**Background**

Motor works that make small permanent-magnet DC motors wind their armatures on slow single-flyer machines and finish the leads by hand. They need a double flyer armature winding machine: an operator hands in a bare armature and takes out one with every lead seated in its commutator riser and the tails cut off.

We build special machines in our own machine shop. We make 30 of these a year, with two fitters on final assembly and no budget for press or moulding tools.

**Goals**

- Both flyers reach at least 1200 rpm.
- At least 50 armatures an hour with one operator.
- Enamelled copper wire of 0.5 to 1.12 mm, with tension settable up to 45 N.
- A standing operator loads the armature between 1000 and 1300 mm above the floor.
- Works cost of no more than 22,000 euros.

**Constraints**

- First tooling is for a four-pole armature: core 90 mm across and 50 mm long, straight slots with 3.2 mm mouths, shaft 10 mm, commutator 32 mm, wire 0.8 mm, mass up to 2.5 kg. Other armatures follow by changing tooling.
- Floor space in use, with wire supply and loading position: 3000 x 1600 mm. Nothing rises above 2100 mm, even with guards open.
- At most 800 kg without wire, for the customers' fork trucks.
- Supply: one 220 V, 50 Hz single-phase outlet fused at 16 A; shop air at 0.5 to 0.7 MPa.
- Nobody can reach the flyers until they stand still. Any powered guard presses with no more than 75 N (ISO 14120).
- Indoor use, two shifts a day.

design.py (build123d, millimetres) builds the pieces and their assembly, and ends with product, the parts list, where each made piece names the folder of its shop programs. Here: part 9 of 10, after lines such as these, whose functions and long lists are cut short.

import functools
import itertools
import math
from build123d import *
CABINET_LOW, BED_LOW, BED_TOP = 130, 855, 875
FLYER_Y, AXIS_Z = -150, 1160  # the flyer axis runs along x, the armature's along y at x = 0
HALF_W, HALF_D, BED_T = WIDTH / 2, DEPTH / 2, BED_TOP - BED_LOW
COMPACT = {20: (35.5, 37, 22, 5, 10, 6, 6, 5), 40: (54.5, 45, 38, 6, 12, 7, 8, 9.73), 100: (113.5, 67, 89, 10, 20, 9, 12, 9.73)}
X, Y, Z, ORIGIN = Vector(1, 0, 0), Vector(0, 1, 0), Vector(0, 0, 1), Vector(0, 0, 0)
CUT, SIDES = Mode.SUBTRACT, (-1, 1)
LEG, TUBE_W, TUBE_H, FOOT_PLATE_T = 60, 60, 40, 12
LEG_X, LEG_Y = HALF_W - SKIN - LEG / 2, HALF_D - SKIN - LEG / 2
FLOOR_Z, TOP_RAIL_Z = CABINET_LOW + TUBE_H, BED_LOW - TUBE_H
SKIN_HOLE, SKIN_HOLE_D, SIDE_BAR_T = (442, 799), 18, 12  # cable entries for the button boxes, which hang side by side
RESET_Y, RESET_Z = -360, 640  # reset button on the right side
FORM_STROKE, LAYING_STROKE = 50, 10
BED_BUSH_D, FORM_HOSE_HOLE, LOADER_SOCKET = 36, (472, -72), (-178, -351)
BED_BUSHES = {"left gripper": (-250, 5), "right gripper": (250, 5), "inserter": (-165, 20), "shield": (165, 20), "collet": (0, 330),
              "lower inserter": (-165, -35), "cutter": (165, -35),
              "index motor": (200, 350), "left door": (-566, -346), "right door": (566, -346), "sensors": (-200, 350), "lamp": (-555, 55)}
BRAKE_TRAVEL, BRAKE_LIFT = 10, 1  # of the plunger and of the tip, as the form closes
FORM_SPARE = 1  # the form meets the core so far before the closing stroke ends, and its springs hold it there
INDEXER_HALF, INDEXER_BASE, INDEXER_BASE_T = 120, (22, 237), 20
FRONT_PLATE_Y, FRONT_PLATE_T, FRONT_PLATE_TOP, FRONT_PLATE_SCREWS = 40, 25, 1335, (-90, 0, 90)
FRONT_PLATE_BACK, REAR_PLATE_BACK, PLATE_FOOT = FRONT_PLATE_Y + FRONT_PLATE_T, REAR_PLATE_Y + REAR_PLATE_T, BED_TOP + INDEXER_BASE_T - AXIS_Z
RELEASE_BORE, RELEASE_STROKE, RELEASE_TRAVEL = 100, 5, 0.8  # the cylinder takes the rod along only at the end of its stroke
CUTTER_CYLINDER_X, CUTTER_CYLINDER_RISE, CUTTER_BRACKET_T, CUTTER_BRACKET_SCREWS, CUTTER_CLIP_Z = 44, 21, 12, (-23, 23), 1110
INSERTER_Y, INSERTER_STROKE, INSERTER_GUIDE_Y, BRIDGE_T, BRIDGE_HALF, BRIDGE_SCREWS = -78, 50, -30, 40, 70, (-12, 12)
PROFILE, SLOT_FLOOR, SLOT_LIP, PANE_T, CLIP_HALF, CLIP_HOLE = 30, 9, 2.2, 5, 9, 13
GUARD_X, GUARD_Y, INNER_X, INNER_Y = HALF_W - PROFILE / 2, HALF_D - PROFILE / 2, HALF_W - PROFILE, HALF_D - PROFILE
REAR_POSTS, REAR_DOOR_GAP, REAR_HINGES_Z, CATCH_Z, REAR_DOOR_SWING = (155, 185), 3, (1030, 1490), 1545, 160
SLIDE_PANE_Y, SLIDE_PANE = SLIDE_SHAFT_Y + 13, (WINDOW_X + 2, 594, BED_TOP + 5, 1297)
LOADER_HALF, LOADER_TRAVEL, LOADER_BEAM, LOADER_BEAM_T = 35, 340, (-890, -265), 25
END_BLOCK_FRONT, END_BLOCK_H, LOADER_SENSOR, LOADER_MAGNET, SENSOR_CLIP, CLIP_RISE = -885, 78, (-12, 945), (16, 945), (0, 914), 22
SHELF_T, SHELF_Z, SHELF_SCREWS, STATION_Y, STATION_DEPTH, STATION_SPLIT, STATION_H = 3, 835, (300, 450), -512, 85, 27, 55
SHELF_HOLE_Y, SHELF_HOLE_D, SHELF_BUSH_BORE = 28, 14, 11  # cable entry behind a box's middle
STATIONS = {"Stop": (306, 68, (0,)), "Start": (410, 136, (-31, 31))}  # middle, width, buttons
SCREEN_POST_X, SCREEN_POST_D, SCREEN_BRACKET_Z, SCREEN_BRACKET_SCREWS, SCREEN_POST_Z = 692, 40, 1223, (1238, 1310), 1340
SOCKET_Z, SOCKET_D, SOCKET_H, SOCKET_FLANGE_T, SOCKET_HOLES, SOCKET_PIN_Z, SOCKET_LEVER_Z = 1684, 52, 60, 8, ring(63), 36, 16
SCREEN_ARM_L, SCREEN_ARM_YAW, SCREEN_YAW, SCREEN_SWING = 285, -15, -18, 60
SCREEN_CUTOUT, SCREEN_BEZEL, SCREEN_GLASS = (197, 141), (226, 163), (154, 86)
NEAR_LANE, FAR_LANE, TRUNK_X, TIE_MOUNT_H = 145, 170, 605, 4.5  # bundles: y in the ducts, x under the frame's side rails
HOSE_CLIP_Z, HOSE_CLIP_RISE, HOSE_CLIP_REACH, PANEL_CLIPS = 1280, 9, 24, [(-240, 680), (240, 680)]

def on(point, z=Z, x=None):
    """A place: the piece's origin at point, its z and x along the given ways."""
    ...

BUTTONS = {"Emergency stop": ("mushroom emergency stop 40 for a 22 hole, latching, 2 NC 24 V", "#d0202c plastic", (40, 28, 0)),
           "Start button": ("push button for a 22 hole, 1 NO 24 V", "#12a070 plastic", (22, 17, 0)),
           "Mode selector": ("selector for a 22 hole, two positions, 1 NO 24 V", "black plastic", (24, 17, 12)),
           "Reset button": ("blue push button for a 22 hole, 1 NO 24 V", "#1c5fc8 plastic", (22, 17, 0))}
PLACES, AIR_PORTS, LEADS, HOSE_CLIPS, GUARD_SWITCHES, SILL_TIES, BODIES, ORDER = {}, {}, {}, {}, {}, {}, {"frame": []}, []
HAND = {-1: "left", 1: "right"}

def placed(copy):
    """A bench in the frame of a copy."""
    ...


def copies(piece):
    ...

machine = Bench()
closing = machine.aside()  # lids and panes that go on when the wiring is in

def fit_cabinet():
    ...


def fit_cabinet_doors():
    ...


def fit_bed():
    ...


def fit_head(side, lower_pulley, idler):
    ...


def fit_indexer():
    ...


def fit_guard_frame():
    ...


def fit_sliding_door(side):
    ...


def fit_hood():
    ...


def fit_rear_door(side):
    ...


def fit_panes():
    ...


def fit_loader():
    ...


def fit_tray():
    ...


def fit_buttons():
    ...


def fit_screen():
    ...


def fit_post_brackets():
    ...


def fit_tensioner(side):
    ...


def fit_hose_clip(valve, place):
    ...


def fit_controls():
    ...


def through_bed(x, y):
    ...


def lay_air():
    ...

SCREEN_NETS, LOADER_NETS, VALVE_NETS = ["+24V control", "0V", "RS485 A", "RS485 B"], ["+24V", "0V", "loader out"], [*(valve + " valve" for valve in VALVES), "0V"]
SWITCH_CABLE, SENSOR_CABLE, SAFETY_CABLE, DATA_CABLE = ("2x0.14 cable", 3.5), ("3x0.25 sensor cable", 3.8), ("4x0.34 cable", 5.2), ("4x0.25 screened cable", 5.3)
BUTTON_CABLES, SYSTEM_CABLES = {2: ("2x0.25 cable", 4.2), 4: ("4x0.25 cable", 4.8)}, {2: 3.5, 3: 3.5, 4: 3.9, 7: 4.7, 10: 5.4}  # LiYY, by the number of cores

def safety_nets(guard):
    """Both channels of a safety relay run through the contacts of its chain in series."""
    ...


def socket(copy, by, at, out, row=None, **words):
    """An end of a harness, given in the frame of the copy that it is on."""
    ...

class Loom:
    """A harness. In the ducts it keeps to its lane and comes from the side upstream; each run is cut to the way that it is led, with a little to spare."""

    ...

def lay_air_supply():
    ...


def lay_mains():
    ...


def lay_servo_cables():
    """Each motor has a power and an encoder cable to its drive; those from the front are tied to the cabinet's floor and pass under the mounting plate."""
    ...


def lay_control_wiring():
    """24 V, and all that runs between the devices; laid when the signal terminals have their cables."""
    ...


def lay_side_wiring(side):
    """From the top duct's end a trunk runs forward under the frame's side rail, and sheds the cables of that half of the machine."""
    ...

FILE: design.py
def lay_loader_lead():
    """It passes the sliding door in the notch for the loader's beam."""
    lead, beside = Loom("Loader sensor lead"), -LOADER_HALF - 11
    plug = lead.end("plug", socket("Loader socket-1", "M8 3", (0, 0, 13), Z, exit=machine.way(X)))
    lead.cable(plug, lead.end("sensor", socket("Loader sensor-1", "lead", (0, 0, 6), Z), LOADER_NETS), SENSOR_CABLE, 0.01)
    clip = lead.hold(placed("Cable clip-1").point((-9, 0, CLIP_RISE)), Z, by="Cable clip-1")
    lead.run("sensor", clip, (-9, LOADER_BEAM[0] - 8, BED_TOP), (-9, LOADER_BEAM[0] + 40, BED_TOP - 10), (-20, -520, BED_TOP - 7), (beside, -HALF_D - 12, BED_TOP + 5),
             lead.tie("Bed plate-1", (beside, SLIDE_PANE_Y, BED_TOP), Z, Y, 4), (beside - 10, LOADER_SOCKET[1] - 4, BED_TOP + 10), plug)


def lay_right_branches(loom, entry, front):
    x, y = BED_BUSHES["right door"]
    down_pane = [loom.tie("Front side pane-2", (GUARD_X + CLIP_HALF, -350, z), -X, Z, 5) for z in (1230, 1030)]
    loom.run(loom.guard_switch("hood", Z), (GUARD_X, -345, 1340), *down_pane, (605, y - 10, 965), *through_bed(x + 6, y - 5), (590, -315, 803), front)
    reset = loom.connect("Reset button", socket("Reset button body-1", "screw", (0, 6, -30), Y, X, pitch=4), ["S33", "reset"], BUTTON_CABLES[2])
    loom.run(reset, (615, RESET_Y + 5, 700), (592, -325, 760), (598, -280, 795), front)
    boxes, hole_y = loom.hold((SKIN_HOLE[0], -HALF_D - 12, SKIN_HOLE[1]), Y), STATION_Y + SHELF_HOLE_Y
    sill = loom.tie("Long frame rail-4", (SKIN_HOLE[0], TUBE_W / 2 - LEG_Y - 15, TOP_RAIL_Z), -Z, Y, 10)
    loom.run(boxes, sill, (450, -360, 803), (500, -310, 800), (580, -285, 802), front, cover="sleeve")
    for button, nets, box in zip(BUTTONS, (safety_nets("emergency stop"), ["+24V", "cycle start"], ["+24V", "mode"]), ("Stop", "Start", "Start")):
        x, contacts = STATIONS[box][0], socket(button + " body-1", "screw", (0, 6, -30), Y, X, pitch=4)
        loom.run(loom.connect(button, contacts, nets, BUTTON_CABLES[len(nets)]), (x, hole_y, SHELF_Z + 12), (x, hole_y, SHELF_Z - 15), (x + 18, hole_y, SKIN_HOLE[1] + 3), boxes, spare=10)
    x, y = BED_BUSHES["index motor"]
    post = loom.run(loom.guard_switch("right guard door", X), loom.tie("Guard post-4", (REAR_POSTS[1], INNER_Y, 980), -Y, Z, 5))
    under_bed = loom.run(post, (188, 380, 935), *through_bed(x - 8, y), (184, 322, 815), (166, 285, 836), loom.tie("Bed plate-1", (160, 245, BED_LOW), -Z, Y, 5))
    loom.run(under_bed, (155, 205, 838), (145, 172, 797), (140, NEAR_LANE, 773), (135, NEAR_LANE, 753), loom.duct(2, 100), spare=-4)
    screen = loom.connect("screen", socket("Touch screen-1", "pluggable 3.81 4", (0, 25, SCREEN_CUTOUT[1] / 2), Z, X), SCREEN_NETS, DATA_CABLE, 0.4, "PLC")
    arm, top = machine.at(Pos(SCREEN_POST_X, -GUARD_Y, SOCKET_Z) * Rot(0, 0, SCREEN_ARM_YAW)), SOCKET_H + TUBE_H / 2 + 5
    through_arm = [arm.point((x, 0, z)) for x, z in ((SCREEN_ARM_L, 0), (SCREEN_ARM_L, top - 25), (SCREEN_ARM_L - 30, top), (30, top), (0, top - 25))]
    down_post = [loom.tie("Front post-2", (HALF_W, -GUARD_Y, z), X, Z, 5) for z in (1130, 930)]
    loom.run(screen, *through_arm, *[(SCREEN_POST_X + 6, -GUARD_Y, z) for z in (SCREEN_POST_Z + 10, SCREEN_BRACKET_Z + 40)], *down_post, (690, -420, 830), (745, -360, 755), (735, -325, 738), entry)


def lay_indexer_wiring():
    loom, plate = Loom("Indexer wiring"), "Indexer front plate-1"
    bridge = loom.tie("Inserter bridge-1", (24, 10, FRONT_PLATE_TOP + BRIDGE_T), Z, Y, 6)
    for state, z in (("down", 1400), ("up", 1440)):
        loom.run(loom.switch("inserter " + state), (55, -65, z), (38, -30, 1390), bridge)
    upper, lower = (loom.tie(plate, (-105, FRONT_PLATE_BACK, z), Y, Z, bundle) for z, bundle in ((1240, 6), (990, 8)))
    loom.run(bridge, (22, 72, 1380), (0, 85, 1330), (-85, 75, 1290), upper, lower)
    loom.run(loom.switch("shield forward"), (-15, 94, 1130), (-60, 88, 1115), (-95, 78, 1040), lower)
    loom.run(loom.switch("shield back"), (-15, 108, 1038), (-85, 82, 1025), lower)
    loom.run(loom.switch("cutter open"), (60, 125, 1232), (28, 112, 1262), loom.tie(plate, (-15, FRONT_PLATE_BACK, 1275), Y, X, 3.5), (-85, 72, 1272), upper)
    mouth = loom.run(lower, (-135, 74, 945), (-160, 44, 930), loom.hold((-160, 28, BED_TOP + 30), Z), cover="ties")
    loom.run(loom.switch("lower inserter back"), (62, -62, 934), (80, 10, 940), *[loom.tie(plate, (x, FRONT_PLATE_Y, 940), -Y, X, 3.5) for x in (50, -85)], (-145, 30, 935), mouth)
    loom.run(mouth, through_bed(-160, 26)[1], (-190, 60, 795), (-290, 120, 792), *loom.slot(2, -300, 1), cover="ties")

    fork, post = loom.hold((-85, 408, 1110), Z), loom.tie("Guard post-1", (-REAR_POSTS[0], INNER_Y, 970), -Y, Z, 9)
    over = loom.tie("Release cylinder body-1", (25, 390, AXIS_Z + COMPACT[RELEASE_BORE][0] / 2), Z, X, 3.5)
    loom.run(loom.switch("right gripper back"), (75, 355, 1250), (55, 385, 1232), over, (-60, 398, 1222), (-80, 412, 1180), fork)
    loom.run(loom.switch("left gripper back"), (-78, 352, 1252), (-72, 390, 1252), (-88, 404, 1200), fork)
    loom.run(loom.switch("collet open"), (-82, 400, 1150), fork)
    loom.run(fork, (-95, 408, 1060), (-145, 410, 1015), post)
    loom.run(loom.guard_switch("left guard door", -X), post)
    loom.run(post, (-180, 380, 930), *through_bed(*BED_BUSHES["sensors"]), (-215, 300, 800), (-292, 175, 797), *loom.slot(2, -300, 1), cover="ties")
    loom.close()


fit_cabinet()
fit_controls()
fit_post_brackets()
for head_side, head_pulleys in fit_bed().items():
    fit_head(head_side, *head_pulleys)
fit_indexer()
fit_hose_clip("inserter", on((-INDEXER_HALF, FRONT_PLATE_Y + FRONT_PLATE_T / 2, HOSE_CLIP_Z), -X, -Y))
fit_hose_clip("cutter", on((INDEXER_HALF, FRONT_PLATE_Y + FRONT_PLATE_T / 2, CUTTER_CLIP_Z), X, Y))
fit_guard_frame()
for guard_side in SIDES:
    fit_sliding_door(guard_side)
    fit_rear_door(guard_side)
fit_hood()
fit_panes()
fit_tray()
fit_buttons()
fit_screen()
for spool_side in SIDES:
    fit_tensioner(spool_side)
lay_air_supply()
lay_air()
lay_mains()
lay_servo_cables()
lay_side_wiring(-1)
lay_indexer_wiring()
lay_side_wiring(1)
lay_control_wiring()
ORDER.extend(closing.steps)
fit_cabinet_doors()
fit_loader()
lay_loader_lead()


def both(name, value):
    return {f"{hand} {name}": value for hand in HAND.values()}


def bolted(throw):
    return {guard + " bolt": throw for guard in GUARD_SWITCHES}


def winding(turns, laying, closed=True):
    """A state of the two heads; the forms stand still while the flyers turn round them."""
    return {"flyers": 360 * turns, **both("form plate", -360 * turns), **both("form", closed * FORM_STROKE / 2), **both("brake tip", closed * BRAKE_LIFT),
            "laying": laying, **both("form yield", closed * FORM_SPARE + laying)}


if __name__ == "__main__":
    assembly = Compound(children=[
        *copies("Frame leg"),  # Frame leg
        *copies("Long frame rail"),  # Long frame rail
        *copies("Short frame rail"),  # Short frame rail
        *copies("Cabinet floor"),  # Cabinet floor
        *copies("Foot plate"),  # Foot plate
        *copies("Castor pad"),  # Castor pad
        *copies("Bed pad"),  # Bed pad
        *copies("Mullion"),  # Mullion
        *copies("Side bar"),  # Side bar
        *copies("Panel bar"),  # Panel bar
        *copies("Lacing strip"),  # Lacing strip
        *copies("Left skin"),  # Left skin
        *copies("Right skin"),  # Right skin
        *copies("Door skin"),  # Door skin
        *copies("Door rail"),  # Door rail
        *copies("Nut M16"),  # Nut M16
        *copies("Levelling foot"),  # Levelling foot
        *copies("Castor fork"),  # Castor fork
        *copies("Castor wheel"),  # Castor wheel
        *copies("Cap screw M8x12"),  # Cap screw M8x12
        *copies("Button screw M5x16"),  # Button screw M5x16
        *copies("Earth washer"),  # Earth washer
        *copies("Earth lug"),  # Earth lug
        *copies("Nut M5"),  # Nut M5
        *copies("Mounting plate"),  # Mounting plate
        *copies("Wiring duct"),  # Wiring duct
        *copies("Button screw M5x10"),  # Button screw M5x10
        *copies("Duct lid"),  # Duct lid
        *copies("Device rail"),  # Device rail
        *copies("Mains terminals"),  # Mains terminals
        *copies("Breaker"),  # Breaker
        *copies("Fuse holder"),  # Fuse holder
        *copies("Contactor"),  # Contactor
        *copies("Standstill monitor"),  # Standstill monitor
        *copies("Power supply"),  # Power supply
        *copies("Supply terminals"),  # Supply terminals
        *copies("Fuse terminals"),  # Fuse terminals
        *copies("Door relay"),  # Door relay
        *copies("Safety relay"),  # Safety relay
        *copies("PLC"),  # PLC
        *copies("Signal terminals"),  # Signal terminals
        *copies("Servo drive 400 W"),  # Servo drive 400 W
        *copies("Servo drive 1000 W"),  # Servo drive 1000 W
        *copies("Cap screw M6x12"),  # Cap screw M6x12
        *copies("Valve bank"),  # Valve bank
        *copies("Cap screw M5x25"),  # Cap screw M5x25
        *copies("Hose clip"),  # Hose clip
        *copies("Filter fan"),  # Filter fan
        *copies("Grommet 25"),  # Grommet 25
        *copies("Grommet 18"),  # Grommet 18
        *copies("Outlet filter"),  # Outlet filter
        *copies("Air unit"),  # Air unit
        *copies("Main switch body"),  # Main switch body
        *copies("Main switch plate"),  # Main switch plate
        *copies("Main switch handle"),  # Main switch handle
        *copies("Button screw M4x16"),  # Button screw M4x16
        *copies("Reset button body"),  # Reset button body
        *copies("Reset button head"),  # Reset button head
        *copies("Button nut"),  # Button nut
        *copies("Mains gland"),  # Mains gland
        *copies("Gland nut"),  # Gland nut
        *copies("Post bracket"),  # Post bracket
        *copies("Cap screw M8x30"),  # Cap screw M8x30
        *copies("Bed plate"),  # Bed plate
        *copies("Line shaft"),  # Line shaft
        *copies("Bearing 6004 inner ring"),  # Bearing 6004 inner ring
        *copies("Bearing 6004 outer ring"),  # Bearing 6004 outer ring
        *copies("Line hanger"),  # Line hanger
        *copies("Cap screw M10x30"),  # Cap screw M10x30
        *copies("Laying motor plate"),  # Laying motor plate
        *copies("Cap screw M6x25"),  # Cap screw M6x25
        *copies("Key 5x5x16"),  # Key 5x5x16
        *copies("Laying shaft pulley"),  # Laying shaft pulley
        *copies("Set screw M4x6"),  # Set screw M4x6
        *copies("Servo 400 W case"),  # Servo 400 W case
        *copies("Servo 400 W shaft"),  # Servo 400 W shaft
        *copies("Laying motor pulley"),  # Laying motor pulley
        *copies("Cap screw M5x16"),  # Cap screw M5x16
        *copies("Laying belt"),  # Laying belt
        *copies("Laying belt guard"),  # Laying belt guard
        *copies("Shaft coupling"),  # Shaft coupling
        *copies("Screw hanger"),  # Screw hanger
        *copies("Screw support housing"),  # Screw support housing
        *copies("Screw support rings"),  # Screw support rings
        *copies("Cap screw M4x18"),  # Cap screw M4x18
        *copies("Stop bolt"),  # Stop bolt
        *copies("Thin nut M8"),  # Thin nut M8
        *copies("Right ball screw"),  # Right ball screw
        *copies("Right ball nut"),  # Right ball nut
        *copies("Set screw M5x6"),  # Set screw M5x6
        *copies("Rail 15"),  # Rail 15
        *copies("Carriage 15"),  # Carriage 15
        *copies("Pivot block"),  # Pivot block
        *copies("Cap screw M5x20"),  # Cap screw M5x20
        *copies("Grease nipple"),  # Grease nipple
        *copies("Left ball screw"),  # Left ball screw
        *copies("Left ball nut"),  # Left ball nut
        *copies("Long cross shaft"),  # Long cross shaft
        *copies("Key 6x6x25"),  # Key 6x6x25
        *copies("Winding shaft pulley"),  # Winding shaft pulley
        *copies("Set screw M6x6"),  # Set screw M6x6
        *copies("Winding motor plate"),  # Winding motor plate
        *copies("Servo 1000 W case"),  # Servo 1000 W case
        *copies("Servo 1000 W shaft"),  # Servo 1000 W shaft
        *copies("Winding motor pulley"),  # Winding motor pulley
        *copies("Winding belt"),  # Winding belt
        *copies("Winding belt guard"),  # Winding belt guard
        *copies("Winding guard end"),  # Winding guard end
        *copies("Cross shaft end"),  # Cross shaft end
        *copies("Muff coupling"),  # Muff coupling
        *copies("Middle hanger"),  # Middle hanger
        *copies("Flange bearing housing"),  # Flange bearing housing
        *copies("Flange bearing insert"),  # Flange bearing insert
        *copies("Shaft hanger"),  # Shaft hanger
        *copies("Gear hanger"),  # Gear hanger
        *copies("Tie mount"),  # Tie mount
        *copies("Steel gear"),  # Steel gear
        *copies("Cross shaft pulley"),  # Cross shaft pulley
        *copies("Idler stud"),  # Idler stud
        *copies("Idler wheel"),  # Idler wheel
        *copies("Washer M10"),  # Washer M10
        *copies("Nut M10"),  # Nut M10
        *copies("Short cross shaft"),  # Short cross shaft
        *copies("Nylon gear"),  # Nylon gear
        *copies("Gear guard"),  # Gear guard
        *copies("Cap screw M10x25"),  # Cap screw M10x25
        *copies("Bed bush"),  # Bed bush
        *copies("Loader socket"),  # Loader socket
        *copies("Head housing"),  # Head housing
        *copies("Quill sleeve"),  # Quill sleeve
        *copies("Set screw M6x25"),  # Set screw M6x25
        *copies("Quill wiper"),  # Quill wiper
        *copies("Drive sleeve"),  # Drive sleeve
        *copies("Key 10x8x25"),  # Key 10x8x25
        *copies("Spindle pulley"),  # Spindle pulley
        *copies("Drive spacer"),  # Drive spacer
        *copies("Drive cartridge"),  # Drive cartridge
        *copies("Bearing 6007 inner ring"),  # Bearing 6007 inner ring
        *copies("Bearing 6007 outer ring"),  # Bearing 6007 outer ring
        *copies("Drive circlip"),  # Drive circlip
        *copies("Lock nut M35"),  # Lock nut M35
        *copies("Cap screw M6x20"),  # Cap screw M6x20
        *copies("Quill"),  # Quill
        *copies("Dowel 8x32"),  # Dowel 8x32
        *copies("Bearing 6005 inner ring"),  # Bearing 6005 inner ring
        *copies("Bearing 6005 outer ring"),  # Bearing 6005 outer ring
        *copies("Flyer spindle"),  # Flyer spindle
        *copies("Spindle spacer"),  # Spindle spacer
        *copies("Lock nut M25"),  # Lock nut M25
        *copies("Wire eyelet"),  # Wire eyelet
        *copies("Compact 40x25 cylinder body"),  # Compact 40x25 cylinder body
        *copies("Compact 40x25 cylinder rod"),  # Compact 40x25 cylinder rod
        *copies("Lever clevis"),  # Lever clevis
        *copies("Port elbow"),  # Port elbow
        *copies("Cylinder switch"),  # Cylinder switch
        *copies("Form lever"),  # Form lever
        *copies("Lever bush"),  # Lever bush
        *copies("Dowel 8x50"),  # Dowel 8x50
        *copies("Cap screw M12x40"),  # Cap screw M12x40
        *copies("Spindle belt"),  # Spindle belt
        *copies("Spindle belt guard"),  # Spindle belt guard
        *copies("Key 8x7x25"),  # Key 8x7x25
        *copies("Flyer hub"),  # Flyer hub
        *copies("Flyer pulley"),  # Flyer pulley
        *copies("Shoulder screw 6x30"),  # Shoulder screw 6x30
        *copies("Flyer arm"),  # Flyer arm
        *copies("Cap screw M6x40"),  # Cap screw M6x40
        *copies("Dowel 3x20"),  # Dowel 3x20
        *copies("Shoulder screw 6x12"),  # Shoulder screw 6x12
        *copies("Brake carrier"),  # Brake carrier
        *copies("Lift spring"),  # Lift spring
        *copies("Brake tip rod"),  # Brake tip rod
        *copies("Brake spring"),  # Brake spring
        *copies("Brake plunger"),  # Brake plunger
        *copies("Trim weight"),  # Trim weight
        *copies("Cap screw M6x30"),  # Cap screw M6x30
        *copies("Form plate"),  # Form plate
        *copies("Form circlip"),  # Form circlip
        *copies("Laying plate"),  # Laying plate
        *copies("Cap screw M4x14"),  # Cap screw M4x14
        *copies("Hardened pin 8x50"),  # Hardened pin 8x50
        *copies("Stub washer"),  # Stub washer
        *copies("Cap screw M6x16"),  # Cap screw M6x16
        *copies("Winding form"),  # Winding form
        *copies("Slide bush"),  # Slide bush
        *copies("Form cheek"),  # Form cheek
        *copies("Form spring"),  # Form spring
        *copies("Shoulder screw 10x30"),  # Shoulder screw 10x30
        *copies("Set screw M8x10"),  # Set screw M8x10
        *copies("Head cover"),  # Head cover
        *copies("Indexer base"),  # Indexer base
        *copies("Indexer front plate"),  # Indexer front plate
        *copies("Indexer rear plate"),  # Indexer rear plate
        *copies("Indexer tie bar"),  # Indexer tie bar
        *copies("Release standoff"),  # Release standoff
        *copies("Bearing 6205 inner ring"),  # Bearing 6205 inner ring
        *copies("Bearing 6205 outer ring"),  # Bearing 6205 outer ring
        *copies("Index spindle"),  # Index spindle
        *copies("Index spacer"),  # Index spacer
        *copies("Index pulley"),  # Index pulley
        *copies("Compact 20x25 cylinder body"),  # Compact 20x25 cylinder body
        *copies("Compact 20x25 cylinder rod"),  # Compact 20x25 cylinder rod
        *copies("Small port elbow"),  # Small port elbow
        *copies("Index motor plate"),  # Index motor plate
        *copies("Index motor pulley"),  # Index motor pulley
        *copies("Index belt"),  # Index belt
        *copies("Release rod"),  # Release rod
        *copies("Disc spring stack"),  # Disc spring stack
        *copies("Collet actuator"),  # Collet actuator
        *copies("Collet retainer"),  # Collet retainer
        *copies("Collet"),  # Collet
        *copies("Release plug"),  # Release plug
        *copies("Release nut"),  # Release nut
        *copies("Release cap"),  # Release cap
        *copies("Release plate"),  # Release plate
        *copies("Release cylinder body"),  # Release cylinder body
        *copies("Release cylinder rod"),  # Release cylinder rod
        *copies("Index belt guard"),  # Index belt guard
        *copies("Cutter bracket"),  # Cutter bracket
        *copies("Cutter eye"),  # Cutter eye
        *copies("Shield flange"),  # Shield flange
        *copies("Inner shield"),  # Inner shield
        *copies("Cutter sleeve"),  # Cutter sleeve
        *copies("Cutter lever"),  # Cutter lever
        *copies("Hardened pin 10x80"),  # Hardened pin 10x80
        *copies("Shoulder screw 8x10"),  # Shoulder screw 8x10
        *copies("Yoke spacer"),  # Yoke spacer
        *copies("Shield yoke"),  # Shield yoke
        *copies("Outer shield"),  # Outer shield
        *copies("Gripper sleeve"),  # Gripper sleeve
        *copies("Gripper cylinder body"),  # Gripper cylinder body
        *copies("Gripper cylinder rod"),  # Gripper cylinder rod
        *copies("Nose nut"),  # Nose nut
        *copies("Gripper switch"),  # Gripper switch
        *copies("Gripper rod"),  # Gripper rod
        *copies("Gripper jaw"),  # Gripper jaw
        *copies("Inserter bridge"),  # Inserter bridge
        *copies("Guide bush"),  # Guide bush
        *copies("Inserter cylinder body"),  # Inserter cylinder body
        *copies("Inserter cylinder rod"),  # Inserter cylinder rod
        *copies("Inserter spacer"),  # Inserter spacer
        *copies("Blade holder"),  # Blade holder
        *copies("Cap screw M8x40"),  # Cap screw M8x40
        *copies("Dowel 12x120"),  # Dowel 12x120
        *copies("Inserter blade"),  # Inserter blade
        *copies("Dowel 6x24"),  # Dowel 6x24
        *copies("Cap screw M10x50"),  # Cap screw M10x50
        *copies("Lower bridge"),  # Lower bridge
        *copies("Lower inserter spacer"),  # Lower inserter spacer
        *copies("Rear sill"),  # Rear sill
        *copies("Guard post"),  # Guard post
        *copies("Rear beam"),  # Rear beam
        *copies("Side sill"),  # Side sill
        *copies("Front post"),  # Front post
        *copies("Corner post"),  # Corner post
        *copies("Left roof rail"),  # Left roof rail
        *copies("Slope rail"),  # Slope rail
        *copies("Hammer nut"),  # Hammer nut
        *copies("Knee strap"),  # Knee strap
        *copies("Button screw M6x10"),  # Button screw M6x10
        *copies("Corner bracket"),  # Corner bracket
        *copies("Window sill"),  # Window sill
        *copies("Window post"),  # Window post
        *copies("Window rail"),  # Window rail
        *copies("Profile cap"),  # Profile cap
        *copies("Window plate"),  # Window plate
        *copies("Right roof rail"),  # Right roof rail
        *copies("Roof beam"),  # Roof beam
        *copies("Apex plate"),  # Apex plate
        *copies("Work lamp"),  # Work lamp
        *copies("Guard switch"),  # Guard switch
        *copies("Guard bolt"),  # Guard bolt
        *copies("Shaft support"),  # Shaft support
        *copies("Door bush"),  # Door bush
        *copies("Door shaft"),  # Door shaft
        *copies("Door cylinder foot"),  # Door cylinder foot
        *copies("Door cylinder body"),  # Door cylinder body
        *copies("Door cylinder rod"),  # Door cylinder rod
        *copies("Thin nut M6"),  # Thin nut M6
        *copies("Door lug"),  # Door lug
        *copies("Sliding door"),  # Sliding door
        *copies("Sliding door frame"),  # Sliding door frame
        *copies("Bolt keeper"),  # Bolt keeper
        *copies("Button screw M5x25"),  # Button screw M5x25
        *copies("Rear door pane"),  # Rear door pane
        *copies("Rear door rail"),  # Rear door rail
        *copies("Rear door stile"),  # Rear door stile
        *copies("Door handle"),  # Door handle
        *copies("Door catch"),  # Door catch
        *copies("Door hinge fixed leaf"),  # Door hinge fixed leaf
        *copies("Door hinge moving leaf"),  # Door hinge moving leaf
        *copies("Button screw M6x12"),  # Button screw M6x12
        *copies("Hood stile"),  # Hood stile
        *copies("Hood rail"),  # Hood rail
        *copies("Pane clip"),  # Pane clip
        *copies("Hood pane"),  # Hood pane
        *copies("Strut lug"),  # Strut lug
        *copies("Hood hinge fixed leaf"),  # Hood hinge fixed leaf
        *copies("Hood hinge moving leaf"),  # Hood hinge moving leaf
        *copies("Hood stop"),  # Hood stop
        *copies("Strut foot"),  # Strut foot
        *copies("Gas spring tube"),  # Gas spring tube
        *copies("Gas spring rod"),  # Gas spring rod
        *copies("Shoulder screw 8x5"),  # Shoulder screw 8x5
        *copies("Window pane"),  # Window pane
        *copies("Front side pane"),  # Front side pane
        *copies("Rear side pane"),  # Rear side pane
        *copies("Rear pane"),  # Rear pane
        *copies("Roof pane"),  # Roof pane
        *copies("Tray rail"),  # Tray rail
        *copies("Tray arm"),  # Tray arm
        *copies("Tray cap"),  # Tray cap
        *copies("Tray plate"),  # Tray plate
        *copies("Tray mat"),  # Tray mat
        *copies("Tray bracket"),  # Tray bracket
        *copies("Button shelf"),  # Button shelf
        *copies("Shelf bush"),  # Shelf bush
        *copies("Stop box base"),  # Stop box base
        *copies("Button screw M4x8"),  # Button screw M4x8
        *copies("Stop box lid"),  # Stop box lid
        *copies("Emergency stop body"),  # Emergency stop body
        *copies("Emergency stop head"),  # Emergency stop head
        *copies("Cap screw M4x30"),  # Cap screw M4x30
        *copies("Start box base"),  # Start box base
        *copies("Start box lid"),  # Start box lid
        *copies("Start button body"),  # Start button body
        *copies("Start button head"),  # Start button head
        *copies("Mode selector body"),  # Mode selector body
        *copies("Mode selector head"),  # Mode selector head
        *copies("Screen bracket"),  # Screen bracket
        *copies("Screen post"),  # Screen post
        *copies("Screen arm"),  # Screen arm
        *copies("Arm plug"),  # Arm plug
        *copies("Screen socket"),  # Screen socket
        *copies("Screen box"),  # Screen box
        *copies("Screen neck"),  # Screen neck
        *copies("Touch screen"),  # Touch screen
        *copies("Touch screen glass"),  # Touch screen glass
        *copies("Screen back"),  # Screen back
        *copies("Dowel 6x10"),  # Dowel 6x10
        *copies("Clamp lever"),  # Clamp lever
        *copies("Tensioner post"),  # Tensioner post
        *copies("Arm hub"),  # Arm hub
        *copies("Tensioner arm"),  # Tensioner arm
        *copies("Take-up clamp"),  # Take-up clamp
        *copies("Tensioner fork"),  # Tensioner fork
        *copies("Tensioner plate"),  # Tensioner plate
        *copies("Tension brake case"),  # Tension brake case
        *copies("Tension brake shaft"),  # Tension brake shaft
        *copies("Brake wheel"),  # Brake wheel
        *copies("Wheel tyre"),  # Wheel tyre
        *copies("Wheel cap"),  # Wheel cap
        *copies("Pulley spacer"),  # Pulley spacer
        *copies("Felt pad"),  # Felt pad
        *copies("Felt knob"),  # Felt knob
        *copies("Dowel 5x16"),  # Dowel 5x16
        *copies("Dancer"),  # Dancer
        *copies("Wire pulley"),  # Wire pulley
        *copies("Spring anchor"),  # Spring anchor
        *copies("Dancer spring"),  # Dancer spring
        *copies("Spring rod"),  # Spring rod
        *copies("Wing nut"),  # Wing nut
        *copies("Wire break sensor"),  # Wire break sensor
        *copies("Shoulder screw 6x20"),  # Shoulder screw 6x20
        *copies("Take-up cylinder body"),  # Take-up cylinder body
        *copies("Take-up cylinder rod"),  # Take-up cylinder rod
        *copies("Take-up switch"),  # Take-up switch
        *copies("Rod nut M10"),  # Rod nut M10
        *copies("Take-up head"),  # Take-up head
        *copies("Take-up guide"),  # Take-up guide
        *copies("Take-up collar"),  # Take-up collar
        *copies("Controller stay"),  # Controller stay
        *copies("Tension controller"),  # Tension controller
        *copies("Pulley arm"),  # Pulley arm
        *copies("Wire pail"),  # Wire pail
        *copies("Left spool"),  # Left spool
        *copies("Left spool wire"),  # Left spool wire
        *copies("Right spool"),  # Right spool
        *copies("Right spool wire"),  # Right spool wire
        *copies("Cabinet door"),  # Cabinet door
        *copies("Pivot bush"),  # Pivot bush
        *copies("Door lock body"),  # Door lock body
        *copies("Door lock cam"),  # Door lock cam
        *copies("Scrap pan"),  # Scrap pan
        *copies("Loader beam"),  # Loader beam
        *copies("Rail 20"),  # Rail 20
        *copies("Loader saddle"),  # Loader saddle
        *copies("Carriage 20"),  # Carriage 20
        *copies("Loader table"),  # Loader table
        *copies("Loader handle"),  # Loader handle
        *copies("Ball knob"),  # Ball knob
        *copies("Loader upright"),  # Loader upright
        *copies("Cradle"),  # Cradle
        *copies("Cradle hook"),  # Cradle hook
        *copies("Cradle horn"),  # Cradle horn
        *copies("Loader end block"),  # Loader end block
        *copies("Loader magnet"),  # Loader magnet
        *copies("Loader sensor"),  # Loader sensor
        *copies("Cable clip"),  # Cable clip
        *copies("Loader stop"),  # Loader stop
    ])

    product = {
        "name": "Double flyer armature winding machine",
        "yearly": 30,
